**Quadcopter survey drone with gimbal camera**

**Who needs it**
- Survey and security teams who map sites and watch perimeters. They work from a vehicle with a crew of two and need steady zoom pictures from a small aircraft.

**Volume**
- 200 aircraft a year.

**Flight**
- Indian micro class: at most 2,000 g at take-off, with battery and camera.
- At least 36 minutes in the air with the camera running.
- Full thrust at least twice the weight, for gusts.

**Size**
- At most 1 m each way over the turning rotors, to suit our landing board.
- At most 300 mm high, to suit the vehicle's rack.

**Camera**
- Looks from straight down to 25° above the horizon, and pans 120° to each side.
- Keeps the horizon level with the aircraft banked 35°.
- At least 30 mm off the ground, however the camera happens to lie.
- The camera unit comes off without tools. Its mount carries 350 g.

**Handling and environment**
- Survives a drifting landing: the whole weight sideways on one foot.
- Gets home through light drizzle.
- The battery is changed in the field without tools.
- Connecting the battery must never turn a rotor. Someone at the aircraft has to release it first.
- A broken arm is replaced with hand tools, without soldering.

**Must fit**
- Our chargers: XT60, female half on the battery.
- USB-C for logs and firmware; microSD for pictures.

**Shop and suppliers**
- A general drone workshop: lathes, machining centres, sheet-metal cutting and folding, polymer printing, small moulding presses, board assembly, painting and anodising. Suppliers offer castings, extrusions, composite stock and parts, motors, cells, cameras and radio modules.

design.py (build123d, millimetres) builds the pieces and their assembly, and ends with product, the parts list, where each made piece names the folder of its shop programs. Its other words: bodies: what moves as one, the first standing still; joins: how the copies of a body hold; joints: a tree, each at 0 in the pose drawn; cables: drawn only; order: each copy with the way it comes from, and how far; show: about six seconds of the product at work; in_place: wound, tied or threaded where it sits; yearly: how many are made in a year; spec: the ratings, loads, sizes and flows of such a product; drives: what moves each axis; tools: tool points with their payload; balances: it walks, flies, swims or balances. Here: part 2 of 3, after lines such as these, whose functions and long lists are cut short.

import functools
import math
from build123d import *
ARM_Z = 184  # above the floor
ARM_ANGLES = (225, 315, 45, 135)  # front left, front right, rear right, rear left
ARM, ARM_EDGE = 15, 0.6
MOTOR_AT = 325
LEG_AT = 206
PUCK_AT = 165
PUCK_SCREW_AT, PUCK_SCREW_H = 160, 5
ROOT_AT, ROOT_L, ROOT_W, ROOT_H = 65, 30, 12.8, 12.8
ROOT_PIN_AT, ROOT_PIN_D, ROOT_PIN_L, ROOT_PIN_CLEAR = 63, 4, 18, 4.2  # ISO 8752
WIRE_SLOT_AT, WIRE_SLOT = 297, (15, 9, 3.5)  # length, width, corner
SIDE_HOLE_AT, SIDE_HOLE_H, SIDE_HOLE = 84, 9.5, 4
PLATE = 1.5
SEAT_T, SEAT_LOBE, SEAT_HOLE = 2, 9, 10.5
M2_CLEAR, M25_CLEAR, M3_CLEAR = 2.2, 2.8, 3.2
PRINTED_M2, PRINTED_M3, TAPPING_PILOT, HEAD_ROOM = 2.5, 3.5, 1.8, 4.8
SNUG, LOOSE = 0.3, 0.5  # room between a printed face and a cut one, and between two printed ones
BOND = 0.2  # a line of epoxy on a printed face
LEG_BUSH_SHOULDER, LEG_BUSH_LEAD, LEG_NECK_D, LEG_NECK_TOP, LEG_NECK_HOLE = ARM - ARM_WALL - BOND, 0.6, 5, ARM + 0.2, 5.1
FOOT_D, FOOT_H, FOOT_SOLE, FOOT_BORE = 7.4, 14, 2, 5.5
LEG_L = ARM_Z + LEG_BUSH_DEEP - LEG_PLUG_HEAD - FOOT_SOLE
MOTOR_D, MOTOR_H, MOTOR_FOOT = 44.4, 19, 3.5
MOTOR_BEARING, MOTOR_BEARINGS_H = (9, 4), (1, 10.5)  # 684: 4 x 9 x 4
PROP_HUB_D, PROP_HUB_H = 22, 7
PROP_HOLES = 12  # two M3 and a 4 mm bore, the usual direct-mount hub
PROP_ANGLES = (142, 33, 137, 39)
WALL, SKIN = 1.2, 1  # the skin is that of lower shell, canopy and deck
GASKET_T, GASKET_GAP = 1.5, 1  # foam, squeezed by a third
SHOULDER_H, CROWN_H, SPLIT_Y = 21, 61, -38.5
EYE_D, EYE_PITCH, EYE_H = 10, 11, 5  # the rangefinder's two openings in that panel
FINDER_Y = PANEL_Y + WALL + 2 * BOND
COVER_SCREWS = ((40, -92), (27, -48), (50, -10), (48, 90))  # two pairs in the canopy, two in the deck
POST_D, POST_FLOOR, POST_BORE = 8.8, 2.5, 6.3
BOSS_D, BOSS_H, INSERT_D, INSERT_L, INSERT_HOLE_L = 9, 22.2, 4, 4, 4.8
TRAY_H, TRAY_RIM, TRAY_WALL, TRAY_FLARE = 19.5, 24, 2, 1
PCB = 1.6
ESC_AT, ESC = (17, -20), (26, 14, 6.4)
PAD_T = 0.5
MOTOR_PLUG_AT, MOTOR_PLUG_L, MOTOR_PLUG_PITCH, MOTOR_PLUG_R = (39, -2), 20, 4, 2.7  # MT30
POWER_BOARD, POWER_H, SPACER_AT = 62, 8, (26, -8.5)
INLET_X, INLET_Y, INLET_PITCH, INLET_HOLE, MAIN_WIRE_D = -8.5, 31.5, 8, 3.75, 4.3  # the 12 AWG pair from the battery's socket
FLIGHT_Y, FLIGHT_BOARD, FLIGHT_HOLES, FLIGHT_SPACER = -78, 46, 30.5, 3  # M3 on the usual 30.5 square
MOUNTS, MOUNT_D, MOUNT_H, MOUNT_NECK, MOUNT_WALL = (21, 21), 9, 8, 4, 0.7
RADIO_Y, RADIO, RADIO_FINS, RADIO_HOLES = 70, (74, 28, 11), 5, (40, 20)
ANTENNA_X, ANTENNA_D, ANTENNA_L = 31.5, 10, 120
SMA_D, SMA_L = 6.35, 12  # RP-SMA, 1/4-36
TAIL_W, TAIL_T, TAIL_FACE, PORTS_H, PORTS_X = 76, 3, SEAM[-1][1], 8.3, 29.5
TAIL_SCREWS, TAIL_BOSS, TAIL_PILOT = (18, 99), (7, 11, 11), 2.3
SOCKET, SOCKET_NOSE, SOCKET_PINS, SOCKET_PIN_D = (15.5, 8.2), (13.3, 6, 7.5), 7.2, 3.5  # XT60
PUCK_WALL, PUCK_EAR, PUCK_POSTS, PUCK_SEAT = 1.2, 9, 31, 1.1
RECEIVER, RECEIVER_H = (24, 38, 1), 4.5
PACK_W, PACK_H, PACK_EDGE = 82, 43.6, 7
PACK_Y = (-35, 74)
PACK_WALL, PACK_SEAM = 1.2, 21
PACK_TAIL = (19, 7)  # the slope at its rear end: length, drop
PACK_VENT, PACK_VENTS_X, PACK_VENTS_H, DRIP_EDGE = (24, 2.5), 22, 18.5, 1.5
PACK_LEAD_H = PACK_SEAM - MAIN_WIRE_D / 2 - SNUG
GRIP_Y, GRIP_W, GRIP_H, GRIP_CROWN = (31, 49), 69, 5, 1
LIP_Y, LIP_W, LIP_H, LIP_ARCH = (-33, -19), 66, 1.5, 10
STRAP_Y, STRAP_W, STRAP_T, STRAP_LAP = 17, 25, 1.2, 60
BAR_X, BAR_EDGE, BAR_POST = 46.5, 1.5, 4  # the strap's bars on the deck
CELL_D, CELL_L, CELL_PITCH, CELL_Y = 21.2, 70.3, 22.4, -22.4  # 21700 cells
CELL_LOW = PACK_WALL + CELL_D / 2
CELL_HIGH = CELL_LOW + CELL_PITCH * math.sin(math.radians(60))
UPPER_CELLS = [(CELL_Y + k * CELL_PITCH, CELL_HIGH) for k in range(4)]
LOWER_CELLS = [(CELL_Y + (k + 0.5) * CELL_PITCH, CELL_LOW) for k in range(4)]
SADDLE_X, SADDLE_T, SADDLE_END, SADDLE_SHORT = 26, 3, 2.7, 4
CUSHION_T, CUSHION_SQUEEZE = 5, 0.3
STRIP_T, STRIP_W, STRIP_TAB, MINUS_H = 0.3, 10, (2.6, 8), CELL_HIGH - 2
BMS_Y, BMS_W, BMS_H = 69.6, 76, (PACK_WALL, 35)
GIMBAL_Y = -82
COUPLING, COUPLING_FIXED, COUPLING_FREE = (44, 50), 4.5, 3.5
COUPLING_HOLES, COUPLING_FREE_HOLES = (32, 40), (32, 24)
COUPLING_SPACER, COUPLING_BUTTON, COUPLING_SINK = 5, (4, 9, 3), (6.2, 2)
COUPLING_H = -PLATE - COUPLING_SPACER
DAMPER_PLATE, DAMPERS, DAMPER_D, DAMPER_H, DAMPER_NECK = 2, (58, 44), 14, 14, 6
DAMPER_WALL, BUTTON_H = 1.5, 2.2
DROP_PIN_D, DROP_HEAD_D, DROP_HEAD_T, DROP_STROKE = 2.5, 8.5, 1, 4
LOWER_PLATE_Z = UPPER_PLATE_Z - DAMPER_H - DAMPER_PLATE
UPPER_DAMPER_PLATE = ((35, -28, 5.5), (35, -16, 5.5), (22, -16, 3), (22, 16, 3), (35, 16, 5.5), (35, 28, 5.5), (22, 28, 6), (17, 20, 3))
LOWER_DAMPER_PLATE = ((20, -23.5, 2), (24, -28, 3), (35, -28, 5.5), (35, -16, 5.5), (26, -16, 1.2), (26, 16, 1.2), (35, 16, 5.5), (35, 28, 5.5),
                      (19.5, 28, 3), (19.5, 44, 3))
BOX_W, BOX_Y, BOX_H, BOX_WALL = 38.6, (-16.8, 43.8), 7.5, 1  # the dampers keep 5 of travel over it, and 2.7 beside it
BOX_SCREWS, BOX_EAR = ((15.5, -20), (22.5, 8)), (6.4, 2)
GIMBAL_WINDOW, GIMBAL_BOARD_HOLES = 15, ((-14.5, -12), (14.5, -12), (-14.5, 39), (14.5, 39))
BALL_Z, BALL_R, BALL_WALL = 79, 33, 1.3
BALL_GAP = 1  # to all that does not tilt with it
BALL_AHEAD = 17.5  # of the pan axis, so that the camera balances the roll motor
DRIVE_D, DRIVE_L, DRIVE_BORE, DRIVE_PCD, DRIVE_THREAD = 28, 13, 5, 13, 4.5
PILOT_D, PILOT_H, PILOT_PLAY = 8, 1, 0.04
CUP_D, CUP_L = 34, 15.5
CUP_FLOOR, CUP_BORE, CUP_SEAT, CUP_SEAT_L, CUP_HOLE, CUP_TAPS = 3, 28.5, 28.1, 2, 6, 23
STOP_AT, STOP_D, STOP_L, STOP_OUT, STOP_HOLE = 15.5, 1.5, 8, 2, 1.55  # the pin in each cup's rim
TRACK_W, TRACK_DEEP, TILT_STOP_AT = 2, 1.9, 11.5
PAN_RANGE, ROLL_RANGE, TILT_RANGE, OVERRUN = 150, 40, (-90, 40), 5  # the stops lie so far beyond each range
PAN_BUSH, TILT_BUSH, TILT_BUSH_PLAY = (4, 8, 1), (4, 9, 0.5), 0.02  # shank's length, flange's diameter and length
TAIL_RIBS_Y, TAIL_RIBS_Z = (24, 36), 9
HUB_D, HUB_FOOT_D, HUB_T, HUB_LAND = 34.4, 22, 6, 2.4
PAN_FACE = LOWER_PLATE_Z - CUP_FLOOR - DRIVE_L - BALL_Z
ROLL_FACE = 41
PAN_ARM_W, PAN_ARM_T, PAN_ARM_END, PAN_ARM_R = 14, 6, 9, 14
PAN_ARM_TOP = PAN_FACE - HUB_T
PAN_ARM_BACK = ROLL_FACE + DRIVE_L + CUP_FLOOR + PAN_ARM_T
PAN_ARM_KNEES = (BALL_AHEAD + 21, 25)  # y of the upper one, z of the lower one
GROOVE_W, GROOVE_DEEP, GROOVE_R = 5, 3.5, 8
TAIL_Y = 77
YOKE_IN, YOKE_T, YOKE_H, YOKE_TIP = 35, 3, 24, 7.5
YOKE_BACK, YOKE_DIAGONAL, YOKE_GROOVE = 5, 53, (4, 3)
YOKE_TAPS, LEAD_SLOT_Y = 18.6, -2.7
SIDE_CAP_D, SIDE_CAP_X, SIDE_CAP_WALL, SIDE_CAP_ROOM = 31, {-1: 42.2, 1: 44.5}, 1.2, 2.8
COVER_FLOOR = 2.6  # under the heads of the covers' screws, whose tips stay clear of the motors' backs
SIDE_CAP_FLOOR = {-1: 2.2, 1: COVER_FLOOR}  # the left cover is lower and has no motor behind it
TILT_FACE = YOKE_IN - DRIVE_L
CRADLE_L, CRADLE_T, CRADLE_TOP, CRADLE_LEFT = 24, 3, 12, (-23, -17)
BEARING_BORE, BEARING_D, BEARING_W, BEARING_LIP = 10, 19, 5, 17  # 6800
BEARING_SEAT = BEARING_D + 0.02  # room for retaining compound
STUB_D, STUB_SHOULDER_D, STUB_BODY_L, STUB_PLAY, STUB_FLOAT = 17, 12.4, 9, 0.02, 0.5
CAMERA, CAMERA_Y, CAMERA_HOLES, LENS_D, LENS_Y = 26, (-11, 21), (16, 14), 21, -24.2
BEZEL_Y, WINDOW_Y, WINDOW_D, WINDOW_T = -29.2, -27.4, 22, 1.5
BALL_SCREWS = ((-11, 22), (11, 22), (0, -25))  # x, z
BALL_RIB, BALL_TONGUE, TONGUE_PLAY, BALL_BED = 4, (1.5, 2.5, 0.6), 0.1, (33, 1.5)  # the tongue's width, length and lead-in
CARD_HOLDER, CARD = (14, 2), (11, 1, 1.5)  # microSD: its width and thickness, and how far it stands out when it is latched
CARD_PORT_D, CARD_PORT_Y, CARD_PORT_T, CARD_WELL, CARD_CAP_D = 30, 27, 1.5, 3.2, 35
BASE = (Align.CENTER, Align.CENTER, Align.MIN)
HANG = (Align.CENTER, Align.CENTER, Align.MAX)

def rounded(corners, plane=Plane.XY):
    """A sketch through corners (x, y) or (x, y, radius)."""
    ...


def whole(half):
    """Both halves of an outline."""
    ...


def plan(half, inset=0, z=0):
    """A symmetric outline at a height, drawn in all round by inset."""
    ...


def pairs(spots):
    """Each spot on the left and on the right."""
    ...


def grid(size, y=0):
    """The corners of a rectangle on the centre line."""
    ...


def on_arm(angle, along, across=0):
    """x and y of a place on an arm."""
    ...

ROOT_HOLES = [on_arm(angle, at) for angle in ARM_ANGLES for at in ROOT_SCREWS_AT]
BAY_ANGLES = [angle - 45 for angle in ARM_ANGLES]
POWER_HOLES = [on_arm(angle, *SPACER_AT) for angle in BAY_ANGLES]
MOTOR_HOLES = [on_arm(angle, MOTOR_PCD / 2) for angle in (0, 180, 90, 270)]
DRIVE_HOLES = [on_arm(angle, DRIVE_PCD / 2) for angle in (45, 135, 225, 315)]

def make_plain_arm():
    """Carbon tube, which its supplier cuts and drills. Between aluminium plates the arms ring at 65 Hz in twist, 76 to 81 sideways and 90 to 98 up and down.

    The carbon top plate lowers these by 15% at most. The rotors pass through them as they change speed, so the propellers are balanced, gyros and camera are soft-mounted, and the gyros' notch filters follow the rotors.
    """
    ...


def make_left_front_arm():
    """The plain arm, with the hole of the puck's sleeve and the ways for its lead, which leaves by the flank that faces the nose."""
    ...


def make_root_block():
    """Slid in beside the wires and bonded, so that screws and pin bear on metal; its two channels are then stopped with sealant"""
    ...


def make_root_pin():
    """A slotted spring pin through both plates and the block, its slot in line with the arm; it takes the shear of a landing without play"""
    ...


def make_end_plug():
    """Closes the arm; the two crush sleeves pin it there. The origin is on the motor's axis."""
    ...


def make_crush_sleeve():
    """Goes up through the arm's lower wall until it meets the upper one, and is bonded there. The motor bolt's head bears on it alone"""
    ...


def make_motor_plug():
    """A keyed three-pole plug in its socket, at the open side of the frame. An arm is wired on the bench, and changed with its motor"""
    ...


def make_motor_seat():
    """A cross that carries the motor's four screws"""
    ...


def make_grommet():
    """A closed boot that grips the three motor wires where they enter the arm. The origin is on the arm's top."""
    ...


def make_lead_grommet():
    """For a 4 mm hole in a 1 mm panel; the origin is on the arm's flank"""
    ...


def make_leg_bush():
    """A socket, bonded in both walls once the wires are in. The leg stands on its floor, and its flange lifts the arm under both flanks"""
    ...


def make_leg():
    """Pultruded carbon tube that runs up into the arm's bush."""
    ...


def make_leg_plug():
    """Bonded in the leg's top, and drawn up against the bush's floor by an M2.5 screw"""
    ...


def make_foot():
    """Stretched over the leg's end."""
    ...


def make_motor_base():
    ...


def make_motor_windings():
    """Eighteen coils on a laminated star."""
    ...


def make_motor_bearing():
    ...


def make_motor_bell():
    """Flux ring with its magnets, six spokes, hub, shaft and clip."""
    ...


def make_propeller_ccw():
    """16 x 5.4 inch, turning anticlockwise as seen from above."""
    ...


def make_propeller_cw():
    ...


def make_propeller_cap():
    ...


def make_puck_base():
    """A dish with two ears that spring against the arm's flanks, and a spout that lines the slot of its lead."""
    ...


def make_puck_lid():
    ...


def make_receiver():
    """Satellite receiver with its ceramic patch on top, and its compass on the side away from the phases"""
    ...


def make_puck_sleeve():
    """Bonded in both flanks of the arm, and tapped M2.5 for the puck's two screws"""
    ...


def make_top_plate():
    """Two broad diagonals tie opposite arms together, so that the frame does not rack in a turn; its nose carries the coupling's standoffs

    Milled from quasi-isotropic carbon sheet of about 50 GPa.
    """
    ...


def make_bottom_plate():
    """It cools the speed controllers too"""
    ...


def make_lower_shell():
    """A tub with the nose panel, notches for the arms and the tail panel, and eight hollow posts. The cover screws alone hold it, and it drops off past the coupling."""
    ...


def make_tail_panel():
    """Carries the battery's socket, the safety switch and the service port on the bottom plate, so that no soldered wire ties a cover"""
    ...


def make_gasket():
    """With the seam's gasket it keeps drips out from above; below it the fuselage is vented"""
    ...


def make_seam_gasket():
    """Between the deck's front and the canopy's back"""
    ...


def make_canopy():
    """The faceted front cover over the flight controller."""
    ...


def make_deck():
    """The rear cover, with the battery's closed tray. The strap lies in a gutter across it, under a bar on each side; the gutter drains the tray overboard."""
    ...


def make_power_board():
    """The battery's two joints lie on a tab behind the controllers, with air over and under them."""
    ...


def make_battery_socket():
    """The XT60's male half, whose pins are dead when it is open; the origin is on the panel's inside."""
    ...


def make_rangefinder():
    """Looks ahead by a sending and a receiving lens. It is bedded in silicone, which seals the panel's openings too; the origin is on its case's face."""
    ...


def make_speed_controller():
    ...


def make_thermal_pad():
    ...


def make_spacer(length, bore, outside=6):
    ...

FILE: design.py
def make_radio():
    """Data and video link in a finned case, with two antenna jacks that point down."""
    with BuildPart() as radio:
        Box(*RADIO, align=BASE)
        fillet(radio.edges().filter_by(Axis.Z), 3)
        with Locations((0, 0, RADIO[2])):
            with GridLocations(4, 0, 13, 1):
                Box(2.6, RADIO[1], RADIO_FINS, align=HANG, mode=Mode.SUBTRACT)
            Box(16, RADIO[1], RADIO_FINS, align=HANG, mode=Mode.SUBTRACT)
        with GridLocations(2 * ANTENNA_X, 0, 2, 1):
            Cylinder(SMA_D / 2, SMA_L, align=HANG)
        with GridLocations(*RADIO_HOLES, 2, 2):
            Cylinder(2.5 / 2, 4.5, align=BASE, mode=Mode.SUBTRACT)
    return radio.part


SMA_THREAD = 5.5


def make_antenna():
    """A sleeved dipole; the origin is in the mouth of its nut."""
    r = ANTENNA_D / 2
    with BuildPart() as antenna:
        revolve(rounded([(SMA_D / 2, 0), (r, 0), (r, -12), (r - 0.6, -12), (r - 0.6, -14), (r, -14), (r - 0.5, -ANTENNA_L, 3), (0, -ANTENNA_L),
                         (0, -SMA_THREAD), (SMA_D / 2, -SMA_THREAD)], Plane.XZ), Axis.Z)
    return antenna.part


# Battery

def pack_body(inset):
    """The case's outside, or the room that lies inset from it."""
    stations = ((PACK_Y[0] + inset, PACK_H), (PACK_Y[1] - PACK_TAIL[0] - inset / 3, PACK_H), (PACK_Y[1] - inset, PACK_H - PACK_TAIL[1] + inset / 2))
    with BuildPart() as body:
        loft([rounded(whole([(PACK_W / 2 - inset, inset, 2 - inset), (PACK_W / 2 - inset, top - inset, PACK_EDGE - inset)]), Plane.XZ.offset(-y))
              for y, top in stations], ruled=True)
    return body.part


@functools.cache
def pack_case():
    """The whole hollow case, before it is parted, with the crowned grip at the rear and the arched lip at the front."""
    top, (front, back), (near, far) = PACK_H + GRIP_H, GRIP_Y, LIP_Y
    with BuildPart() as case:
        add(pack_body(0))
        grip = rounded(whole([(GRIP_W / 2 + 1, PACK_H - 1), (GRIP_W / 2, top - GRIP_CROWN, 2), (0, top + GRIP_CROWN / 2, 400)]), Plane.XZ.offset(-front))
        extrude(grip, back - front, dir=(0, 1, 0))
        extrude(rounded(whole([(LIP_W / 2, near, 1.5), (LIP_W / 2, far - LIP_ARCH, 3), (LIP_W / 4, far, 40)]), Plane.XY.offset(PACK_H)), LIP_H, taper=15)
        with Locations(*[(0, y, PACK_SEAM) for y in PACK_Y]):  # drip edges over the vents
            Box(2 * PACK_VENTS_X + PACK_VENT[0] + 4, 2 * DRIP_EDGE, PACK_WALL, align=BASE)
        add(pack_body(PACK_WALL), mode=Mode.SUBTRACT)
        with Locations((0, sum(GRIP_Y) / 2, top - GRIP_CROWN - PACK_WALL)):
            Box(GRIP_W - 3, back - front - 2 * PACK_WALL, 2 * GRIP_H, align=HANG, mode=Mode.SUBTRACT)
    return case.part


def saddles(cells, wall):
    """Two ribs that reach from the wall at that height nearly to the middle of a row of cells"""
    (first, middle), (last, _) = cells[0], cells[-1]
    tips = middle + math.copysign(SADDLE_SHORT, wall - middle)
    with BuildPart() as ribs:
        with BuildSketch(Plane.YZ.offset(-SADDLE_X), Plane.YZ.offset(SADDLE_X)):
            with Locations(((first + last) / 2, (tips + wall) / 2)):
                Rectangle(last - first + CELL_D + 2 * SADDLE_END, abs(tips - wall))
            with Locations(*[(y, z + math.copysign(BOND, middle - wall)) for y, z in cells]):
                Circle(CELL_D / 2 + SNUG, mode=Mode.SUBTRACT)
        extrude(amount=SADDLE_T / 2, both=True)
        add(pack_body(PACK_WALL / 2), mode=Mode.INTERSECT)
    return ribs.part


def make_battery_tub():
    length, middle = PACK_Y[1] - PACK_Y[0], sum(PACK_Y) / 2
    with BuildPart() as tub:
        add(pack_case())
        split(bisect_by=Plane.XY.offset(PACK_SEAM), keep=Keep.BOTTOM)
        for side in (-1, 1):  # a lip inside the lid's side walls
            x = PACK_W / 2 - PACK_WALL
            extrude(rounded([(side * u, PACK_SEAM + v) for u, v in ((x + 0.5, -3.5), (x + 0.5, 0), (x - SNUG, 0), (x - SNUG, 2.5), (x - 0.8, 3), (x - 1.3, 3),
                                                                    (x - 1.3, -1.5))], Plane.XZ.offset(-middle)), length / 2 - 8, both=True)
        add(saddles(LOWER_CELLS, 0))
        with Locations((0, BMS_Y + PCB + BOND, PACK_WALL)):  # the battery board's back rest, in whose notch the lead is potted
            Box(2 * SOCKET_PINS + 3.6, PACK_Y[1] - BMS_Y - PCB - BOND, PACK_SEAM - PACK_WALL, align=(Align.CENTER, Align.MIN, Align.MIN))
        with BuildSketch(Plane.XZ.offset(-PACK_Y[1])):
            with Locations((0, PACK_SEAM)):
                RectangleRounded(SOCKET_PINS + MAIN_WIRE_D + 2 * SNUG, 4 * (PACK_SEAM - PACK_LEAD_H), MAIN_WIRE_D / 2)
        extrude(amount=PACK_Y[1] - BMS_Y, mode=Mode.SUBTRACT)
        with BuildSketch(*[Plane.XZ.offset(-y) for y in PACK_Y]):  # vents in both ends, which cool the cells and let their gas out
            with Locations(*pairs([(PACK_VENTS_X, PACK_VENTS_H)])):
                SlotOverall(*PACK_VENT)
        extrude(amount=PACK_WALL, both=True, mode=Mode.SUBTRACT)
    return tub.part


def make_battery_lid():
    with BuildPart() as lid:
        add(pack_case())
        split(bisect_by=Plane.XY.offset(PACK_SEAM), keep=Keep.TOP)
        add(saddles(UPPER_CELLS, PACK_H))
    return lid.part


def make_cell_cushion():
    """A foam comb that keeps 1.2 of air between the rows and presses both into their saddles"""
    with BuildPart() as cushion:
        with BuildSketch():
            Polygon(LOWER_CELLS[0], LOWER_CELLS[-1], UPPER_CELLS[-1], UPPER_CELLS[0], align=None)
            with Locations((sum(PACK_Y) / 2, (CELL_LOW + CELL_HIGH) / 2)):
                Rectangle(PACK_Y[1] - PACK_Y[0], CELL_HIGH - CELL_LOW - 2 * SADDLE_SHORT, mode=Mode.INTERSECT)
            with Locations(*UPPER_CELLS, *LOWER_CELLS):
                Circle(CELL_D / 2 - CUSHION_SQUEEZE, mode=Mode.SUBTRACT)
        extrude(amount=CUSHION_T)
    return cushion.part


def make_cell():
    with BuildPart() as cell:
        Cylinder(CELL_D / 2, CELL_L)
        chamfer(cell.edges().filter_by(GeomType.CIRCLE), 0.5)
    return cell.part


def make_strip(length, tab=False):
    with BuildPart() as strip:
        with BuildSketch():
            RectangleRounded(length, STRIP_W, 0.5 if tab else 1.5, align=(Align.MIN, Align.CENTER))
            if tab:
                with Locations((length, 0)):
                    RectangleRounded(2 * STRIP_TAB[0], STRIP_TAB[1], 0.5)
        extrude(amount=STRIP_T)
    return strip.part


def make_series_strip():
    """Joins a row's front pair of cells to its rear pair"""
    return make_strip(3 * CELL_PITCH + STRIP_W)


def make_minus_strip():
    """Its tab is soldered in a slot of the battery board"""
    return make_strip(BMS_Y - UPPER_CELLS[2][0] + STRIP_W / 2, tab=True)


def make_plus_strip():
    """Its tab is soldered in a slot of the battery board"""
    return make_strip(BMS_Y - LOWER_CELLS[2][0] + STRIP_W / 2, tab=True)


def make_bridge_strip():
    """Joins the upper front pair of cells to the lower one"""
    half = STRIP_W / 2
    with BuildPart() as strip:
        extrude(rounded([(LOWER_CELLS[0][0] - 4, CELL_LOW - half, 2), (LOWER_CELLS[1][0] + 9, CELL_LOW - half, 2),
                         (UPPER_CELLS[1][0] + 4, CELL_HIGH + half, 2), (UPPER_CELLS[0][0] - 9, CELL_HIGH + half, 2)]), STRIP_T)
    return strip.part


def make_battery_board():
    """Protection, balancing and gauge; the lead leaves its back"""
    low, high = BMS_H
    with BuildPart() as board:
        with BuildSketch(Plane.XZ.offset(-BMS_Y)):
            with Locations((0, low)):
                RectangleRounded(BMS_W, high - low, 2, align=(Align.CENTER, Align.MIN))
            with Locations(*[(-(CELL_L + STRIP_T) / 2, z) for z in (CELL_LOW, MINUS_H)]):
                Rectangle(STRIP_T + 0.2, STRIP_TAB[1] + 0.2, mode=Mode.SUBTRACT)
        extrude(amount=-PCB)
        with Locations((0, BMS_Y, high - 1)):
            Box(44, 3, 16, align=(Align.CENTER, Align.MAX, Align.MAX))
    return board.part


def make_strap():
    """A ring of hook-and-loop tape under the deck's bars and round the battery. Its ends lap on top, hooks on loops, and it stays threaded when it is open."""
    side, rim = PACK_W / 2, TRAY_RIM - TRAY_H
    inside = [(BAR_X, 0, BAR_EDGE), (BAR_X, rim, BAR_EDGE), (side, PACK_H - PACK_EDGE, PACK_EDGE / 2), (side, PACK_H, PACK_EDGE - 0.5)]
    with BuildPart() as strap:
        with BuildSketch(Plane.XZ):
            add(plan(inside, -STRAP_T))
            add(plan(inside), mode=Mode.SUBTRACT)
            with Locations((0, PACK_H + STRAP_T)):
                Rectangle(STRAP_LAP, STRAP_T, align=(Align.CENTER, Align.MIN))
        extrude(amount=STRAP_W / 2, both=True)
    return strap.part


# Gimbal mount

def dovetail(play):
    """The coupling's rail, seen from the front."""
    return rounded(whole([(9 + play, -COUPLING_FIXED - 0.1), (10.5 + play, -2 + play)]), Plane.XZ)


def make_coupling_base():
    """The quick release's fixed half, with its button. Its screws go up into four standoffs, so that both plates carry the gimbal; the origin is on its top."""
    with BuildPart() as base:
        Box(*COUPLING, COUPLING_FIXED, align=HANG)
        fillet(base.edges().filter_by(Axis.Z), 3)
        extrude(dovetail(0.05), COUPLING[1], both=True, mode=Mode.SUBTRACT)
        with Locations((COUPLING[0] / 2, 0, -COUPLING_FIXED / 2)):
            Box(*COUPLING_BUTTON)
        with Locations(Location((0, 0, -COUPLING_FIXED), (180, 0, 0))):
            with GridLocations(*COUPLING_HOLES, 2, 2):
                CounterBoreHole(M3_CLEAR / 2, COUPLING_SINK[0] / 2, COUPLING_SINK[1], COUPLING_FIXED)
    return base.part


def make_coupling_shoe():
    with BuildPart() as shoe:
        with Locations((0, 0, -COUPLING_FIXED)):
            Box(*COUPLING, COUPLING_FREE, align=HANG)
        fillet(shoe.edges().filter_by(Axis.Z), 3)
        extrude(dovetail(0), COUPLING[1] / 2, both=True)
        with GridLocations(*COUPLING_FREE_HOLES, 2, 2):
            Hole(2.5 / 2)
    return shoe.part


def make_upper_damper_plate():
    with BuildPart() as plate:
        with BuildSketch():
            add(rounded(whole(UPPER_DAMPER_PLATE)))
            RectangleRounded(25, 34, 4, mode=Mode.SUBTRACT)
            with GridLocations(*DAMPERS, 2, 2):
                Circle(DAMPER_NECK / 2, mode=Mode.SUBTRACT)
            with GridLocations(*COUPLING_FREE_HOLES, 2, 2):
                Circle(M25_CLEAR / 2, mode=Mode.SUBTRACT)
        extrude(amount=DAMPER_PLATE)
    return plate.part


def make_lower_damper_plate():
    with BuildPart() as plate:
        with BuildSketch():
            add(rounded(whole(LOWER_DAMPER_PLATE)))
            with GridLocations(*DAMPERS, 2, 2):
                Circle(DAMPER_NECK / 2, mode=Mode.SUBTRACT)
            Circle(PILOT_D / 2 + 0.1, mode=Mode.SUBTRACT)
            with Locations(*DRIVE_HOLES):
                Circle(M2_CLEAR / 2, mode=Mode.SUBTRACT)
            with Locations(*pairs(BOX_SCREWS), *GIMBAL_BOARD_HOLES):
                Circle(2 / 2, mode=Mode.SUBTRACT)
        extrude(amount=DAMPER_PLATE)
    return plate.part


def damper_ball(d, height, neck_d, wall, plate):
    """A hollow silicone ball with a neck and a button at each end."""
    neck, half = neck_d / 2, height / 2
    end = [(neck + wall, half), (neck, half), (neck, half + plate), (neck + 1.2, half + plate), (neck, half + plate + BUTTON_H),
           (neck - wall, half + plate + BUTTON_H), (neck - wall, half - wall), (neck + wall / 2, half - wall)]
    with BuildPart() as damper:
        with BuildSketch(Plane.XZ):
            with BuildLine():
                for side in (-1, 1):
                    Polyline(*[(r, side * z) for r, z in end])
                for (r, z), belly in ((end[0], d / 2), (end[-1], d / 2 - wall)):
                    ThreePointArc((r, -z), (belly, 0), (r, z))
            make_face()
        revolve(axis=Axis.Z)
    return damper.part


def make_damper():
    return damper_ball(DAMPER_D, DAMPER_H, DAMPER_NECK, DAMPER_WALL, DAMPER_PLATE)


DAMPER_TOP = DAMPER_H + DAMPER_PLATE + BUTTON_H  # above the lower plate


def make_drop_pin():
    """Hangs loose in a damper's bore. Its head ends the downward stroke, and catches the gimbal if a ball tears; the origin is under its washer."""
    r, head = DROP_PIN_D / 2, -DAMPER_TOP - DAMPER_PLATE - BUTTON_H - DROP_STROKE
    with BuildPart() as pin:
        revolve(rounded([(0, head - DROP_HEAD_T), (DROP_HEAD_D / 2, head - DROP_HEAD_T, 0.5), (DROP_HEAD_D / 2, head), (r, head), (r, 0), (r - 0.4, 0),
                         (r - 0.4, DROP_HEAD_T), (r, DROP_HEAD_T), (r - 0.6, DROP_HEAD_T + 1.5), (0, DROP_HEAD_T + 1.5)], Plane.XZ), Axis.Z)
    return pin.part


def make_drop_washer():
    """Snaps over the barb of the anti-drop pin for good."""
    with BuildPart() as washer:
        Cylinder(DROP_HEAD_D / 2, DROP_HEAD_T, align=BASE)
        Hole(DROP_PIN_D / 2 - 0.4)
        with PolarLocations(DROP_PIN_D / 2, 3):
            Box(DROP_PIN_D, 0.4, DROP_HEAD_T, align=BASE, mode=Mode.SUBTRACT)
    return washer.part


def make_board_cover():
    """Goes over the gimbal board once the leads are plugged in; the origin is on the lower damper plate."""
    outline, (ear_d, ear_t) = [(BOX_W / 2, y, 3) for y in BOX_Y], BOX_EAR
    with BuildPart() as cover:
        extrude(plan(outline), BOX_H)
        chamfer(cover.edges().group_by(Axis.Z)[-1], 0.6)
        with BuildSketch():
            for x, y in pairs(BOX_SCREWS[:1]):
                SlotCenterPoint((x, 0), (x, y), ear_d)
            SlotCenterPoint((0, BOX_SCREWS[1][1]), BOX_SCREWS[1], ear_d)
        extrude(amount=ear_t)
        extrude(plan(outline, BOX_WALL), BOX_H - BOX_WALL, mode=Mode.SUBTRACT)
        with Locations(*pairs(BOX_SCREWS)):
            Hole(PRINTED_M2 / 2)
        with Locations((0, BOX_Y[1], 0)):
            Box(12, 4, BOX_H - BOX_WALL, align=BASE, mode=Mode.SUBTRACT)  # the payload lead's plug
    return cover.part


# Gimbal

def make_gimbal_stator():
    """The fixed part of a gimbal motor; its mounting face, with a pilot recess, is z = 0"""
    with BuildPart() as stator:
        Cylinder(DRIVE_D / 2, 5, align=BASE)
        Cylinder(DRIVE_D / 2 - 2.3, DRIVE_L - 5.2, align=BASE)
        Hole(DRIVE_BORE / 2 + 1.05)
        Cylinder(PILOT_D / 2, PILOT_H + 0.2, align=BASE, mode=Mode.SUBTRACT)
        with Locations(*DRIVE_HOLES):
            Cylinder(2 / 2, DRIVE_THREAD, align=BASE, mode=Mode.SUBTRACT)
    return stator.part


def make_gimbal_rotor():
    """Its bell, with the hollow shaft and a pilot"""
    with BuildPart() as rotor:
        bore, rim = DRIVE_BORE / 2, DRIVE_D / 2 - 0.1
        revolve(rounded([(bore, PILOT_H + 0.5), (bore + 1, PILOT_H + 0.5), (bore + 1, DRIVE_L - 5), (rim - 2, DRIVE_L - 5), (rim - 2, 5.3), (rim, 5.3), (rim, DRIVE_L),
                         (PILOT_D / 2 - PILOT_PLAY / 2, DRIVE_L), (PILOT_D / 2 - PILOT_PLAY / 2, DRIVE_L + PILOT_H), (bore, DRIVE_L + PILOT_H)], Plane.XZ), Axis.Z)
        with Locations(*[(x, y, DRIVE_L) for x, y in DRIVE_HOLES]):
            Hole(2 / 2, DRIVE_THREAD)
    return rotor.part


def make_motor_cup():
    """Houses the pan motor, and the roll motor; its back is z = 0."""
    with BuildPart() as cup:
        Cylinder(CUP_D / 2, CUP_L, align=BASE)
        chamfer(cup.edges().filter_by(GeomType.CIRCLE), 0.3)
        Cylinder(PILOT_D / 2 - PILOT_PLAY / 2, PILOT_H, align=HANG)
        with Locations((0, 0, CUP_L)):
            CounterBoreHole(CUP_SEAT / 2, CUP_BORE / 2, CUP_L - CUP_FLOOR - CUP_SEAT_L, CUP_L - CUP_FLOOR)
        Hole(CUP_HOLE / 2)
        with Locations(*DRIVE_HOLES):
            Hole(M2_CLEAR / 2)
        with GridLocations(CUP_TAPS, 0, 2, 1):
            Hole(2 / 2)
        with Locations((0, STOP_AT, CUP_L)):
            Hole(STOP_HOLE / 2, STOP_L - STOP_OUT)
    return cup.part


def make_stop_pin():
    """ISO 8734. It keeps a hand from winding up the leads when the gimbal is off"""
    with BuildPart() as pin:
        Cylinder(STOP_D / 2, STOP_L, align=HANG)
        chamfer(pin.edges().filter_by(GeomType.CIRCLE), 0.15)
    return pin.part


def lead_bush(shank_d, length, flange_d, flange):
    """The underside of its flange is z = 0."""
    with BuildPart() as bush:
        Cylinder(shank_d / 2, length, align=HANG)
        chamfer(bush.edges().group_by(Axis.Z)[0], 0.2)
        Cylinder(flange_d / 2, flange, align=BASE)
        with Locations((0, 0, flange)):
            CounterSinkHole(DRIVE_BORE / 2, DRIVE_BORE / 2 + 0.4, counter_sink_angle=90)
    return bush.part


def make_pan_bush():
    """Lines the hole in which the leads twist"""
    return lead_bush(CUP_HOLE - PILOT_PLAY, *PAN_BUSH)


def make_tilt_bush():
    """Goes through a cheek of the yoke into the tilt motor, or the stub axle, and centres it on the line-reamed bores"""
    return lead_bush(PILOT_D - TILT_BUSH_PLAY, *TILT_BUSH)


TRACK_SWEEP = PAN_RANGE + OVERRUN - 1  # to the centre of each round end, seen from the nose


def make_pan_hub():
    """The cone between the pan motor and the arm; its foot is z = 0. The stop pin runs in the track in its top."""
    with BuildPart() as hub:
        spigot = PILOT_D / 2 - PILOT_PLAY / 2
        revolve(rounded([(0, -PILOT_H), (spigot, -PILOT_H), (spigot, 0), (HUB_FOOT_D / 2, 0), (HUB_D / 2, HUB_T - HUB_LAND), (HUB_D / 2, HUB_T), (0, HUB_T)],
                        Plane.XZ), Axis.Z)
        with Locations((0, 0, HUB_T)):
            CounterBoreHole(CUP_HOLE / 2, PILOT_D / 2, PILOT_H + 0.3)
        with Locations(*DRIVE_HOLES):
            Hole(M2_CLEAR / 2)
        with BuildSketch(Plane.XY.offset(HUB_T)):
            SlotArc(CenterArc((0, 0), STOP_AT, -90 - TRACK_SWEEP, 2 * TRACK_SWEEP, mode=Mode.PRIVATE), TRACK_W)
        extrude(amount=-TRACK_DEEP, mode=Mode.SUBTRACT)
    return hub.part


def pan_arm_line(inset):
    """The arm's back, or a line that lies inset from it: y, z and corner radius, from the nose to the tail."""
    knee_y, knee_z = PAN_ARM_KNEES
    slope = math.atan2(PAN_ARM_TOP - knee_z, PAN_ARM_BACK - knee_y)
    return [(BALL_AHEAD - PAN_ARM_END, PAN_ARM_TOP - inset), (knee_y - inset * math.tan(slope / 2), PAN_ARM_TOP - inset, PAN_ARM_R - inset),
            (PAN_ARM_BACK - inset, knee_z - inset * math.tan(math.pi / 4 - slope / 2), PAN_ARM_R - inset), (PAN_ARM_BACK - inset, -PAN_ARM_END)]


def pan_arm_profile():
    inner = pan_arm_line(PAN_ARM_T)
    return [*pan_arm_line(0)[::-1], (*inner[0], 2), *inner[1:]]


def make_pan_arm():
    """Reaches back and down from the pan motor to the roll motor; the leads lie in a groove along its back."""
    with BuildPart() as arm:
        extrude(rounded(pan_arm_profile(), Plane.YZ), PAN_ARM_W / 2, both=True)
        floor, over = pan_arm_line(GROOVE_DEEP), pan_arm_line(-1)
        with BuildSketch(Plane.YZ):
            add(rounded([*over[:0:-1], (BALL_AHEAD, over[0][1]), (BALL_AHEAD, floor[0][1]), *floor[1:]]))
            with Locations((BALL_AHEAD, floor[0][1] + GROOVE_R)):
                Circle(GROOVE_R)
        extrude(amount=GROOVE_W / 2, both=True, mode=Mode.SUBTRACT)
        for face in (Plane((0, BALL_AHEAD, PAN_ARM_TOP), (1, 0, 0), (0, 0, 1)), Plane((0, PAN_ARM_BACK, 0), (1, 0, 0), (0, 1, 0))):
            with BuildSketch(face):
                Circle(PILOT_D / 2)
                with Locations(*DRIVE_HOLES):
                    Circle(M2_CLEAR / 2)
            extrude(amount=-PAN_ARM_T, mode=Mode.SUBTRACT)
    return arm.part


def make_arm_cover():
    """A cap over the arm's tail, with a tongue that closes its groove."""
    front = PAN_ARM_BACK - PAN_ARM_T
    back = Plane((0, front, 0), (1, 0, 0), (0, 1, 0))
    with BuildPart() as cover:
        with BuildSketch(back):
            Circle(CUP_D / 2)
        extrude(amount=TAIL_Y - front)
        fillet(cover.edges().group_by(Axis.Y)[-1], 2)
        inner, outer = pan_arm_line(-0.1), pan_arm_line(-0.1 - SIDE_CAP_WALL)
        start, stop = BALL_AHEAD + HUB_FOOT_D / 2 + 3.5, CUP_D / 2 - 2
        extrude(rounded([(outer[3][0], stop), outer[2], outer[1], (start, outer[0][1]), (start, inner[0][1]), inner[1], inner[2], (inner[3][0], stop)], Plane.YZ),
                PAN_ARM_W / 2 - 1, both=True)
        with BuildSketch(back):
            Circle(CUP_D / 2 - SIDE_CAP_WALL)
        extrude(amount=TAIL_Y - front - SIDE_CAP_WALL, mode=Mode.SUBTRACT)
        with Locations((0, front, CUP_D / 2)):
            Box(PAN_ARM_W + 2 * SNUG, PAN_ARM_T + 0.1, 8, align=(Align.CENTER, Align.MIN, Align.CENTER), mode=Mode.SUBTRACT)
        with Locations(back):
            with GridLocations(CUP_TAPS, 0, 2, 1):
                Cylinder(3.3, TAIL_Y - front - 0.5, align=BASE)
                with Locations((0, 0, TAIL_Y - front)):
                    CounterBoreHole(PRINTED_M2 / 2, 2.2, TAIL_Y - front - COVER_FLOOR, TAIL_Y - front)
    return cover.part


def yoke_line(out):
    """The knee of the yoke's right arm and the line x + y of its diagonal, out from its inner face."""
    diagonal = YOKE_DIAGONAL + out * math.sqrt(2)
    return (YOKE_IN + out, diagonal - YOKE_IN - out, 8 + out), diagonal


def yoke_profile():
    (inner, _), (outer, diagonal) = yoke_line(0), yoke_line(YOKE_T)
    front = ROLL_FACE - YOKE_BACK
    right = [(YOKE_DIAGONAL - front, front, 8), inner, (YOKE_IN, -YOKE_TIP, 1), (YOKE_IN + YOKE_T, -YOKE_TIP, 1), outer, (diagonal - ROLL_FACE, ROLL_FACE, 1)]
    return whole(right)


LEDGE_H = round(STOP_AT * math.cos(math.radians(ROLL_RANGE + OVERRUN)) - STOP_D / 2, 1)

def make_yoke():
    """Carries the tilt motor on the right and the stub axle on the left."""
    with BuildPart() as yoke:
        extrude(rounded(yoke_profile()), YOKE_H / 2, both=True)
        with BuildSketch():  # the leads pass under the roll motor's bell in this groove
            with Locations((0, ROLL_FACE - YOKE_GROOVE[1])):
                Rectangle(YOKE_IN, 2 * GROOVE_R, align=Align.MIN)
            with Locations((0, ROLL_FACE - YOKE_GROOVE[1] + GROOVE_R)):
                Circle(GROOVE_R)
        extrude(amount=YOKE_GROOVE[0] / 2, both=True, mode=Mode.SUBTRACT)
        with Locations((0, ROLL_FACE - TRACK_DEEP, LEDGE_H)):  # the ledge that meets the roll stop pin either way
            Box(2 * YOKE_IN, YOKE_BACK, YOKE_H, align=(Align.CENTER, Align.MIN, Align.MIN), mode=Mode.SUBTRACT)
        with Locations((YOKE_IN + YOKE_T / 2, LEAD_SLOT_Y)):  # the ball's leads slide in by this slot
            Box(2 * YOKE_T, YOKE_TIP, YOKE_GROOVE[0], align=(Align.CENTER, Align.MAX, Align.CENTER), mode=Mode.SUBTRACT)
        for plane in (Plane.YZ, Plane.XZ):
            with BuildSketch(plane):
                Circle(PILOT_D / 2)
                with Locations(*DRIVE_HOLES):
                    Circle(M2_CLEAR / 2)
            extrude(amount=ROLL_FACE, both=True, mode=Mode.SUBTRACT)
        with BuildSketch(Plane.YZ):
            with GridLocations(0, YOKE_TAPS, 1, 2):
                Circle(2 / 2)
        extrude(amount=ROLL_FACE, both=True, mode=Mode.SUBTRACT)
        with BuildSketch(Plane.YZ):
            with Locations((TILT_STOP_AT, 0)):
                Circle(2 / 2)
        extrude(amount=-ROLL_FACE, mode=Mode.SUBTRACT)
    return yoke.part


def side_cover(side):
    """A round cap with a tail that follows the yoke's arm; the leads run between the two."""
    end, face, stop = SIDE_CAP_X[side], YOKE_IN + YOKE_T, ROLL_FACE - 0.5
    with BuildPart() as cover:
        with BuildSketch(Plane.YZ.offset(YOKE_IN)):
            Circle(SIDE_CAP_D / 2)
        extrude(amount=end - YOKE_IN)
        chamfer(cover.edges().group_by(Axis.X)[-1], 0.8)
        for wall, mode in ((SIDE_CAP_WALL, Mode.ADD), (0, Mode.SUBTRACT)):
            (knee, diagonal), (inner, inner_diagonal) = yoke_line(YOKE_T + SIDE_CAP_ROOM + wall), yoke_line(0 if wall else -1)
            last = stop if wall else stop + 1
            tail = rounded([(inner[0], 0), (knee[0], 0), knee, (diagonal - last, last), (CUP_D / 2 - 0.5, last),
                            (CUP_D / 2 - 0.5, inner_diagonal - CUP_D / 2 + 0.5), inner])
            extrude(tail, YOKE_H / 2 + SNUG + wall, both=True, mode=mode)
        with BuildSketch(Plane.YZ.offset(YOKE_IN)):
            Circle(SIDE_CAP_D / 2 - SIDE_CAP_WALL + 0.1)
        extrude(amount=end - YOKE_IN - SIDE_CAP_WALL, mode=Mode.SUBTRACT)
        (_, foot), (_, root), (near, far) = yoke_line(YOKE_T), yoke_line(YOKE_T + SIDE_CAP_ROOM + SIDE_CAP_WALL / 2), TAIL_RIBS_Y
        for z in (-TAIL_RIBS_Z, TAIL_RIBS_Z):  # ribs that pass a knock on the tail to the yoke and spare the leads
            extrude(rounded([(foot - near, near), (root - near, near), (root - far, far), (foot - far, far)], Plane.XY.offset(z)), WALL / 2, both=True)
        with Locations(Plane.YZ.offset(face)):
            with GridLocations(0, YOKE_TAPS, 1, 2):
                Cylinder(3.2, end - face - 0.5, align=BASE)
                with Locations((0, 0, end - face)):
                    CounterBoreHole(PRINTED_M2 / 2, 2.2, end - face - SIDE_CAP_FLOOR[side], end - face)
        if side < 0:
            mirror(about=Plane.YZ, mode=Mode.REPLACE)
    return cover.part


def make_left_cover():
    return side_cover(-1)


def make_right_cover():
    return side_cover(1)


STUB_L = YOKE_IN + CRADLE_LEFT[0] + BEARING_W


def make_stub_axle():
    """The idle end of the tilt axis, on which the bearing floats, so that the motor alone holds the ball endwise; the face on the yoke is z = 0"""
    with BuildPart() as stub:
        Cylinder(STUB_D / 2, STUB_BODY_L, align=BASE)
        Cylinder(STUB_SHOULDER_D / 2, STUB_L - BEARING_W - STUB_FLOAT, align=BASE)
        Cylinder((BEARING_BORE - STUB_PLAY) / 2, STUB_L, align=BASE)
        chamfer(stub.edges().group_by(Axis.Z)[-1], 0.4)
        Hole(PILOT_D / 2)
        with Locations(*DRIVE_HOLES):
            Cylinder(2 / 2, DRIVE_THREAD, align=BASE, mode=Mode.SUBTRACT)
            Cylinder(1.6 / 2, DRIVE_THREAD + 1.3, align=BASE, mode=Mode.SUBTRACT)
    return stub.part


def make_bearing_ring(bore, outside):
    """A ring of the 6800 bearing"""
    with BuildPart() as ring:
        Cylinder(outside / 2, BEARING_W, align=BASE)
        Hole(bore / 2)
    return ring.part


CRADLE_FLOOR = -CAMERA / 2 - CRADLE_T


def cradle_profile():
    return [(CRADLE_LEFT[0], CRADLE_TOP, 1), (CRADLE_LEFT[0], CRADLE_FLOOR, 5), (TILT_FACE, CRADLE_FLOOR, 5), (TILT_FACE, CRADLE_TOP, 1),
            (TILT_FACE - CRADLE_T, CRADLE_TOP, 1), (TILT_FACE - CRADLE_T, -CAMERA / 2, 3.5), (CRADLE_LEFT[1], -CAMERA / 2, 3.5), (CRADLE_LEFT[1], CRADLE_TOP, 1)]


def make_cradle():
    """Holds the camera between the tilt motor and the idle bearing"""
    with BuildPart() as cradle:
        extrude(rounded(cradle_profile(), Plane.XZ), CRADLE_L / 2, both=True)
        with Locations(Plane((CRADLE_LEFT[0], 0, 0), (0, 1, 0), (-1, 0, 0))):
            CounterBoreHole(BEARING_LIP / 2, BEARING_SEAT / 2, BEARING_W, CRADLE_LEFT[1] - CRADLE_LEFT[0])
            Cone(BEARING_SEAT / 2, BEARING_SEAT / 2 + 0.3, 0.3, align=HANG, mode=Mode.SUBTRACT)
        with BuildSketch(Plane.YZ.offset(TILT_FACE)):
            Circle(PILOT_D / 2)
            with Locations(*DRIVE_HOLES):
                Circle(M2_CLEAR / 2)
        extrude(amount=-CRADLE_T, mode=Mode.SUBTRACT)
        with GridLocations(*CAMERA_HOLES, 2, 2):
            Hole(M2_CLEAR / 2)
    return cradle.part


def make_camera():
    """The zoom block, with the gimbal's inertial sensor on top and the recorder's card holder at the back"""
    with BuildPart() as camera:
        with BuildSketch(Plane.XZ.offset(-CAMERA_Y[1])):
            RectangleRounded(CAMERA, CAMERA, 2)
        extrude(amount=CAMERA_Y[1] - CAMERA_Y[0])
        with BuildSketch(Plane.XZ):
            Circle(LENS_D / 2)
        extrude(amount=-LENS_Y)
        with Locations((0, LENS_Y - 11, 0)):
            Sphere(14, mode=Mode.SUBTRACT)
        with Locations((0, 6, CAMERA / 2)):
            Box(12, 16, 2.5, align=BASE)
        for (width, height), end in ((CARD_HOLDER, CARD_PORT_Y), (CARD[:2], CARD_PORT_Y + CARD[2])):
            with BuildSketch(Plane.XZ):
                Rectangle(width, height)
            extrude(amount=-end)
        with Locations(*[(x, y, -CAMERA / 2) for x, y in grid(CAMERA_HOLES)]):
            Cylinder(2 / 2, 4, align=BASE, mode=Mode.SUBTRACT)
    return camera.part


def make_window():
    with BuildPart() as window:
        Cylinder(WINDOW_D / 2, WINDOW_T, align=HANG)
    return window.part


@functools.cache
def ball(inset):
    """The ball with its cone on the left and its collar on the right, or the room inside them."""
    r, end, boss = BALL_R - inset, YOKE_IN - BALL_GAP, DRIVE_D / 2 + BALL_GAP + BALL_WALL - inset
    left, right = on_arm(139, r), on_arm(37, r)
    start, stop = -end + inset, end + (1 if inset else 0)
    with BuildPart() as body:
        with BuildSketch():
            with BuildLine():
                Polyline((30.5, boss), (stop, boss), (stop, 0), (start, 0), (start, boss + inset / 2), left)
                ThreePointArc(left, (0, r), right)
                RadiusArc(right, (30.5, boss), -7)
            make_face()
        revolve(axis=Axis.X)
    return body.part


def ball_rib(side, outer, inner):
    """In plan: it butts on the end of a wall of the cradle, which reaches from x = outer to inner, and its tongue enters beside that wall"""
    (width, length, lead_in), end, way = BALL_TONGUE, CRADLE_L / 2, math.copysign(1, inner - outer)
    near, far = inner + way * TONGUE_PLAY, inner + way * (TONGUE_PLAY + width)
    return rounded([(x, side * y) for x, y in ((outer, BALL_R), (outer, end), (near, end), (near, end - length + lead_in), (near + way * lead_in, end - length),
                                               (far, end - length), (far, BALL_R))])


def ball_half(side):
    """The front (-1) or rear (1) half of the hollow ball, with its three screw bosses. Its two ribs set it square on the cradle, at both ends of the tilt axis."""
    with BuildPart() as half:
        add(ball(0))
        add(ball(BALL_WALL), mode=Mode.SUBTRACT)
        with BuildSketch(Plane.YZ):  # the stub axle's hole, and the notch in which the tilt stop screw runs
            spare = OVERRUN + math.degrees(1 / TILT_STOP_AT)
            Circle(TILT_STOP_AT + 1 + BALL_GAP)
            Polygon((0, 0), *[on_arm(angle, BALL_R) for angle in (TILT_RANGE[0] - spare, sum(TILT_RANGE) / 2, TILT_RANGE[1] + spare)], align=None, mode=Mode.INTERSECT)
            Circle(STUB_D / 2 + BALL_GAP)
        extrude(amount=-YOKE_IN, mode=Mode.SUBTRACT)
        split(bisect_by=Plane.XZ, keep=Keep.TOP if side < 0 else Keep.BOTTOM)
        with BuildPart() as bosses:
            with BuildSketch(Plane.XZ):
                with Locations(*BALL_SCREWS):
                    Circle(2.5 if side < 0 else 3.4)
            extrude(amount=-side * BALL_R)
            if side > 0:
                with Locations(*[(x, y, CRADLE_FLOOR) for x, y in grid(CAMERA_HOLES)[2:]]):
                    Cylinder(3.2, BALL_R, align=HANG)
                with Locations((0, CAMERA_HOLES[1] / 2, CRADLE_FLOOR)):  # the bed of the cradle's floor
                    Box(*BALL_BED, BALL_R, align=HANG)
            for wall in (CRADLE_LEFT, (TILT_FACE - SNUG, TILT_FACE - CRADLE_T)):
                extrude(ball_rib(side, *wall), BALL_RIB / 2, both=True)
            Sphere(BALL_R - BALL_WALL / 2, mode=Mode.INTERSECT)
    return half.part


def make_front_shell():
    """With the dished bezel and the window's seat."""
    seat, face = WINDOW_Y + WINDOW_T, math.sqrt(BALL_R ** 2 - BEZEL_Y ** 2)
    with BuildPart() as shell:
        add(ball_half(-1))
        revolve(rounded([(0, seat + 1.2), (face + 3, seat + 1.2), (face + 3, seat - 0.5), (face - 1, BEZEL_Y), (0, BEZEL_Y)]), Axis.Y)
        revolve(rounded([(0, -BALL_R - 1), (face + 1, -BALL_R - 1), (face + 1, BEZEL_Y), (face - 1.2, BEZEL_Y), (WINDOW_D / 2 + SNUG, WINDOW_Y),
                         (WINDOW_D / 2 + SNUG, seat), (WINDOW_D / 2 - 1.6, seat), (WINDOW_D / 2 - 1.6, seat + 2), (0, seat + 2)]), Axis.Y, mode=Mode.SUBTRACT)
        with BuildSketch(Plane.XZ):
            with Locations(*BALL_SCREWS):
                Circle(TAPPING_PILOT / 2)
        extrude(amount=7, mode=Mode.SUBTRACT)
    return shell.part


def make_rear_shell():
    """With a lip that enters the front shell, and all the ball's screw holes

    The card stands out of a flat, which faces up when the camera looks down. The well round it takes two fingertips and the cap, and its floor catches a card that slips.
    """
    inside, port, floor = BALL_R - BALL_WALL, CARD_PORT_D / 2, CARD_PORT_Y - CARD_WELL
    with BuildPart() as shell:
        add(ball_half(1))
        with BuildPart():
            revolve(rounded([(inside - 1.2, -1.6), (inside - 0.6, -1.6), (inside - SNUG, -1.2), (inside - SNUG, 0), (inside + 0.4, 0), (inside + 0.4, 2),
                             (inside - 1.2, 2)]), Axis.Y)
            Box(38, 10, 2 * BALL_R, mode=Mode.INTERSECT)
        with Locations(*[Location((x, y, -BALL_R), (180, 0, 0)) for x, y in grid(CAMERA_HOLES)[2:]]):
            CounterBoreHole(PRINTED_M2 / 2, 2.2, BALL_R + CRADLE_FLOOR - 2, BALL_R + CRADLE_FLOOR)
        with BuildPart():
            revolve(rounded([(0, floor - WALL), (port + 1 + WALL, floor - WALL), (port + 1 + WALL, CARD_PORT_Y - CARD_PORT_T), (BALL_R, CARD_PORT_Y - CARD_PORT_T),
                             (BALL_R, CARD_PORT_Y), (0, CARD_PORT_Y)]), Axis.Y)
            Sphere(BALL_R - BALL_WALL / 2, mode=Mode.INTERSECT)
        revolve(rounded([(0, floor), (port + 1, floor), (port + 1, CARD_PORT_Y - CARD_PORT_T), (port, CARD_PORT_Y - CARD_PORT_T), (port, CARD_PORT_Y),
                         (BALL_R, CARD_PORT_Y), (BALL_R, BALL_R + 1), (0, BALL_R + 1)]), Axis.Y, mode=Mode.SUBTRACT)
        for more, mode in ((SNUG + 1, Mode.ADD), (SNUG, Mode.SUBTRACT)):
            with BuildSketch(Plane.XZ.offset(-CARD_PORT_Y)):
                RectangleRounded(CARD_HOLDER[0] + 2 * more, CARD_HOLDER[1] + 2 * more, more)
            extrude(amount=CARD_WELL + WALL, mode=mode)
        with Locations(Plane((0, BALL_R, 0), (1, 0, 0), (0, 1, 0))):
            with Locations(*[(x, -z) for x, z in BALL_SCREWS]):
                CounterBoreHole(PRINTED_M2 / 2, HEAD_ROOM / 2, BALL_R - 1.6, BALL_R)
    return shell.part


def make_card_cap():
    """Closes the card's well, and its dome makes the ball round again; the origin is on the flat"""
    r, rim, dome = CARD_PORT_D / 2, CARD_CAP_D / 2, BALL_R - BOND
    with BuildPart() as cap:
        with BuildSketch(Plane.XZ):
            with Locations((0, -CARD_PORT_Y)):
                Circle(dome)
            Rectangle(rim, dome, align=Align.MIN, mode=Mode.INTERSECT)
            Polygon((0, 0), (0, -CARD_PORT_T - 1.2), (r - 0.3, -CARD_PORT_T - 1.2), (r + 0.6, -CARD_PORT_T), (r, -CARD_PORT_T), (r, 0), align=None)
        revolve(axis=Axis.Z)
        with BuildPart(mode=Mode.SUBTRACT):
            with Locations((0, 0, -CARD_PORT_Y)):
                Sphere(dome - WALL)
            Cylinder(r - WALL, BALL_R, mode=Mode.INTERSECT)
    return cap.part


# Standard parts

def make_screw(d, length, head_d, head_h, edge, key):
    with BuildPart() as screw:
        Cylinder(head_d / 2, head_h, align=BASE)
        fillet(screw.edges().group_by(Axis.Z)[-1], edge)
        Cylinder(d / 2, length, align=HANG)
        with BuildSketch(Plane.XY.offset(head_h)):
            RegularPolygon(key / 2, 6, major_radius=False)
        extrude(amount=-0.6 * head_h, mode=Mode.SUBTRACT)
    return screw.part


def make_button_screw(d, length):
    """ISO 7380"""
    return make_screw(d, length, *{2.5: (4.7, 1.4, 1.2, 1.5), 3: (5.7, 1.65, 1.45, 2)}[d])


def make_cap_screw(d, length):
    """ISO 4762"""
    return make_screw(d, length, *{2: (3.8, 2, 0.2, 1.5), 2.5: (4.5, 2.5, 0.25, 2)}[d])


def make_tapping_screw(d, length):
    """Pan head"""
    head_d, head_h = {2.2: (4.2, 1.8), 2.9: (5.5, 2.4)}[d]
    with BuildPart() as screw:
        revolve(rounded([(0, -length), (0.2, -length), (d / 2, head_h - length), (d / 2, 0), (head_d / 2, 0), (head_d / 2, head_h, head_h / 2), (0, head_h)], Plane.XZ), Axis.Z)
        with Locations((0, 0, head_h)):
            Box(d, 0.5, 1, align=HANG, mode=Mode.SUBTRACT)
            Box(0.5, d, 1, align=HANG, mode=Mode.SUBTRACT)
    return screw.part


def make_insert():
    with BuildPart() as insert:
        Cylinder(INSERT_D / 2, INSERT_L, align=HANG)
        Hole(3 / 2)
    return insert.part


# Places
FRAME = Pos(0, 0, ARM_Z)
ARMS = [FRAME * Rot(0, 0, angle) for angle in ARM_ANGLES]
BAYS = [FRAME * Rot(0, 0, angle) for angle in BAY_ANGLES]
MOTORS = [arm * Pos(MOTOR_AT, 0, ARM + SEAT_T) for arm in ARMS]
ROTORS = [motor * Rot(0, 0, blade - angle) for motor, blade, angle in zip(MOTORS, PROP_ANGLES, ARM_ANGLES)]
PUCK = ARMS[0] * Pos(PUCK_AT, 0, ARM)
PACK = FRAME * Pos(0, 0, TRAY_H)
CARRIER_H = ARM + PLATE + MOUNT_H
FLIGHT_H = CARRIER_H + PLATE + FLIGHT_SPACER
BELLY_MOUNT = FRAME * Pos(0, GIMBAL_Y, COUPLING_H)
DAMPED = Pos(0, GIMBAL_Y, LOWER_PLATE_Z + DAMPER_PLATE)
BALL_Y = GIMBAL_Y - BALL_AHEAD
BALL, PAN = Pos(0, BALL_Y, BALL_Z), Pos(0, GIMBAL_Y, BALL_Z)
DOWN, LEFT, RIGHT, FORE, AFT = Rot(180, 0, 0), Rot(0, -90, 0), Rot(0, 90, 0), Rot(90, 0, 0), Rot(-90, 0, 0)  # where a piece's z points
DRIVES = [PAN * Pos(0, 0, PAN_FACE + DRIVE_L) * DOWN, BALL * Pos(0, ROLL_FACE + DRIVE_L, 0) * FORE, BALL * Pos(YOKE_IN, 0, 0) * LEFT]
ON_CELLS = Location(Plane.YZ)
TAIL = FRAME * Pos(0, TAIL_FACE, PORTS_H) * AFT


def at(place, spots, z=0, turn=Rot(0, 0, 0)):
    """A place for each spot, at a height in another place."""
    return [place * Pos(x, y, z) * turn for x, y in spots]


def copies(piece, *places):
    return [place * piece for some in places for place in some]


if __name__ == "__main__":
    flight_holes = grid((FLIGHT_HOLES, FLIGHT_HOLES), FLIGHT_Y)
    assembly = Compound(children=[
        FRAME * Pos(0, 0, -PLATE) * make_bottom_plate(),  # Bottom plate-1
        FRAME * Pos(0, 0, ARM) * make_top_plate(),  # Top plate-1
        ARMS[0] * make_left_front_arm(),  # Left front arm-1
        *copies(make_plain_arm(), ARMS[1:]),  # Plain arm
        *copies(make_root_block(), [arm * Pos(ROOT_AT, 0, ARM / 2) for arm in ARMS]),  # Root block
        *copies(make_button_screw(3, 8), at(FRAME, ROOT_HOLES, -PLATE, DOWN), at(FRAME, ROOT_HOLES, ARM + PLATE)),  # Root screw
        *copies(make_root_pin(), [arm * Pos(ROOT_PIN_AT, 0, ARM + PLATE) * Rot(0, 0, 90) for arm in ARMS]),  # Root pin
        *copies(make_end_plug(), [arm * Pos(MOTOR_AT, 0, ARM / 2) for arm in ARMS]),  # End plug
        *copies(make_crush_sleeve(), *[at(motor, MOTOR_HOLES[:2], -SEAT_T - ARM) for motor in MOTORS]),  # Crush sleeve
        *copies(make_motor_plug(), [bay * Pos(*MOTOR_PLUG_AT) * Rot(0, 0, 90) for bay in BAYS]),  # Motor plug
        *copies(make_grommet(), [arm * Pos(WIRE_SLOT_AT, 0, ARM) for arm in ARMS]),  # Grommet
        ARMS[0] * Pos(SIDE_HOLE_AT, 0, SIDE_HOLE_H) * AFT * Pos(0, 0, ARM / 2) * make_lead_grommet(),  # Lead grommet-1
        *copies(make_motor_seat(), [arm * Pos(MOTOR_AT, 0, ARM) for arm in ARMS]),  # Motor seat
        *copies(make_motor_base(), MOTORS),  # Motor base
        *copies(make_motor_windings(), MOTORS),  # Motor windings
        *copies(make_motor_bearing(), [motor * Pos(0, 0, z) for motor in MOTORS for z in MOTOR_BEARINGS_H]),  # Motor bearing
        *copies(make_motor_bell(), ROTORS),  # Motor bell
        *copies(make_button_screw(3, 20), *[at(motor, MOTOR_HOLES[:2], -SEAT_T - ARM, DOWN) for motor in MOTORS]),  # Motor bolt
        *copies(make_button_screw(3, 5), *[at(motor, MOTOR_HOLES[2:], -SEAT_T, DOWN) for motor in MOTORS]),  # Motor screw
        *copies(make_propeller_ccw(), [rotor * Pos(0, 0, MOTOR_H) for rotor in ROTORS[0::2]]),  # Propeller CCW
        *copies(make_propeller_cw(), [rotor * Pos(0, 0, MOTOR_H) for rotor in ROTORS[1::2]]),  # Propeller CW
        *copies(make_propeller_cap(), [rotor * Pos(0, 0, MOTOR_H + PROP_HUB_H) for rotor in ROTORS]),  # Propeller cap
        *copies(make_button_screw(3, 12), *[at(rotor, pairs([(PROP_HOLES / 2, 0)]), MOTOR_H + PROP_HUB_H + PLATE) for rotor in ROTORS]),  # Propeller screw
        *copies(make_leg(), [arm * Pos(LEG_AT, 0, FOOT_SOLE - ARM_Z) for arm in ARMS]),  # Leg
        *copies(make_leg_plug(), [arm * Pos(LEG_AT, 0, FOOT_SOLE + LEG_L - ARM_Z) for arm in ARMS]),  # Leg plug
        *copies(make_leg_bush(), [arm * Pos(LEG_AT, 0) for arm in ARMS]),  # Leg bush
        *copies(make_foot(), [arm * Pos(LEG_AT, 0, -ARM_Z) for arm in ARMS]),  # Foot
        *copies(make_button_screw(2.5, 8), [arm * Pos(LEG_AT, 0, LEG_NECK_TOP) for arm in ARMS]),  # Leg screw
        PUCK * make_puck_base(),  # Puck base-1
        PUCK * make_puck_lid(),  # Puck lid-1
        PUCK * Pos(0, 0, RECEIVER_H) * make_receiver(),  # Satellite receiver-1
        *copies(make_tapping_screw(2.2, 6.5), at(PUCK, [(0, -PUCK_POSTS / 2), (0, PUCK_POSTS / 2)], RECEIVER_H - PUCK_SEAT, DOWN)),  # Puck lid screw
        ARMS[0] * Pos(PUCK_SCREW_AT, 0, PUCK_SCREW_H) * FORE * make_puck_sleeve(),  # Puck sleeve-1
        *copies(make_button_screw(2.5, 8), [ARMS[0] * Pos(PUCK_SCREW_AT, 0, PUCK_SCREW_H) * way * Pos(0, 0, ARM / 2 + 0.05 + WALL) for way in (FORE, AFT)]),  # Puck screw
        FRAME * make_lower_shell(),  # Lower shell-1
        FRAME * Pos(0, FINDER_Y, EYE_H) * FORE * make_rangefinder(),  # Rangefinder-1
        FRAME * Pos(0, 0, ARM + (GASKET_GAP - GASKET_T) / 2) * make_gasket(),  # Gasket-1
        FRAME * make_canopy(),  # Canopy-1
        FRAME * make_deck(),  # Deck-1
        FRAME * Pos(0, SPLIT_Y + GASKET_GAP, SHOULDER_H) * FORE * make_seam_gasket(),  # Seam gasket-1
        *copies(make_insert(), at(FRAME, pairs(COVER_SCREWS), ARM + PLATE, DOWN)),  # Cover insert
        *copies(make_button_screw(3, 8), at(FRAME, pairs(COVER_SCREWS), ARM - POST_FLOOR, DOWN)),  # Cover screw
        *copies(make_thermal_pad(), [bay * Pos(*ESC_AT) for bay in BAYS]),  # Thermal pad
        *copies(make_speed_controller(), [bay * Pos(*ESC_AT, PAD_T) for bay in BAYS]),  # Speed controller
        *copies(make_spacer(POWER_H, 3), at(FRAME, POWER_HOLES)),  # Spacer
        *copies(make_button_screw(3, 5), at(FRAME, POWER_HOLES, -PLATE, DOWN), at(FRAME, POWER_HOLES, POWER_H + PCB)),  # Spacer screw
        FRAME * Pos(0, 0, POWER_H) * make_power_board(),  # Power board-1
        FRAME * make_tail_panel(),  # Tail panel-1
        *copies(make_tapping_screw(2.9, 9.5), at(FRAME, pairs([TAIL_SCREWS]), -PLATE, DOWN)),  # Tail panel screw
        TAIL * Pos(0, 0, -TAIL_T) * make_battery_socket(),  # Battery socket-1
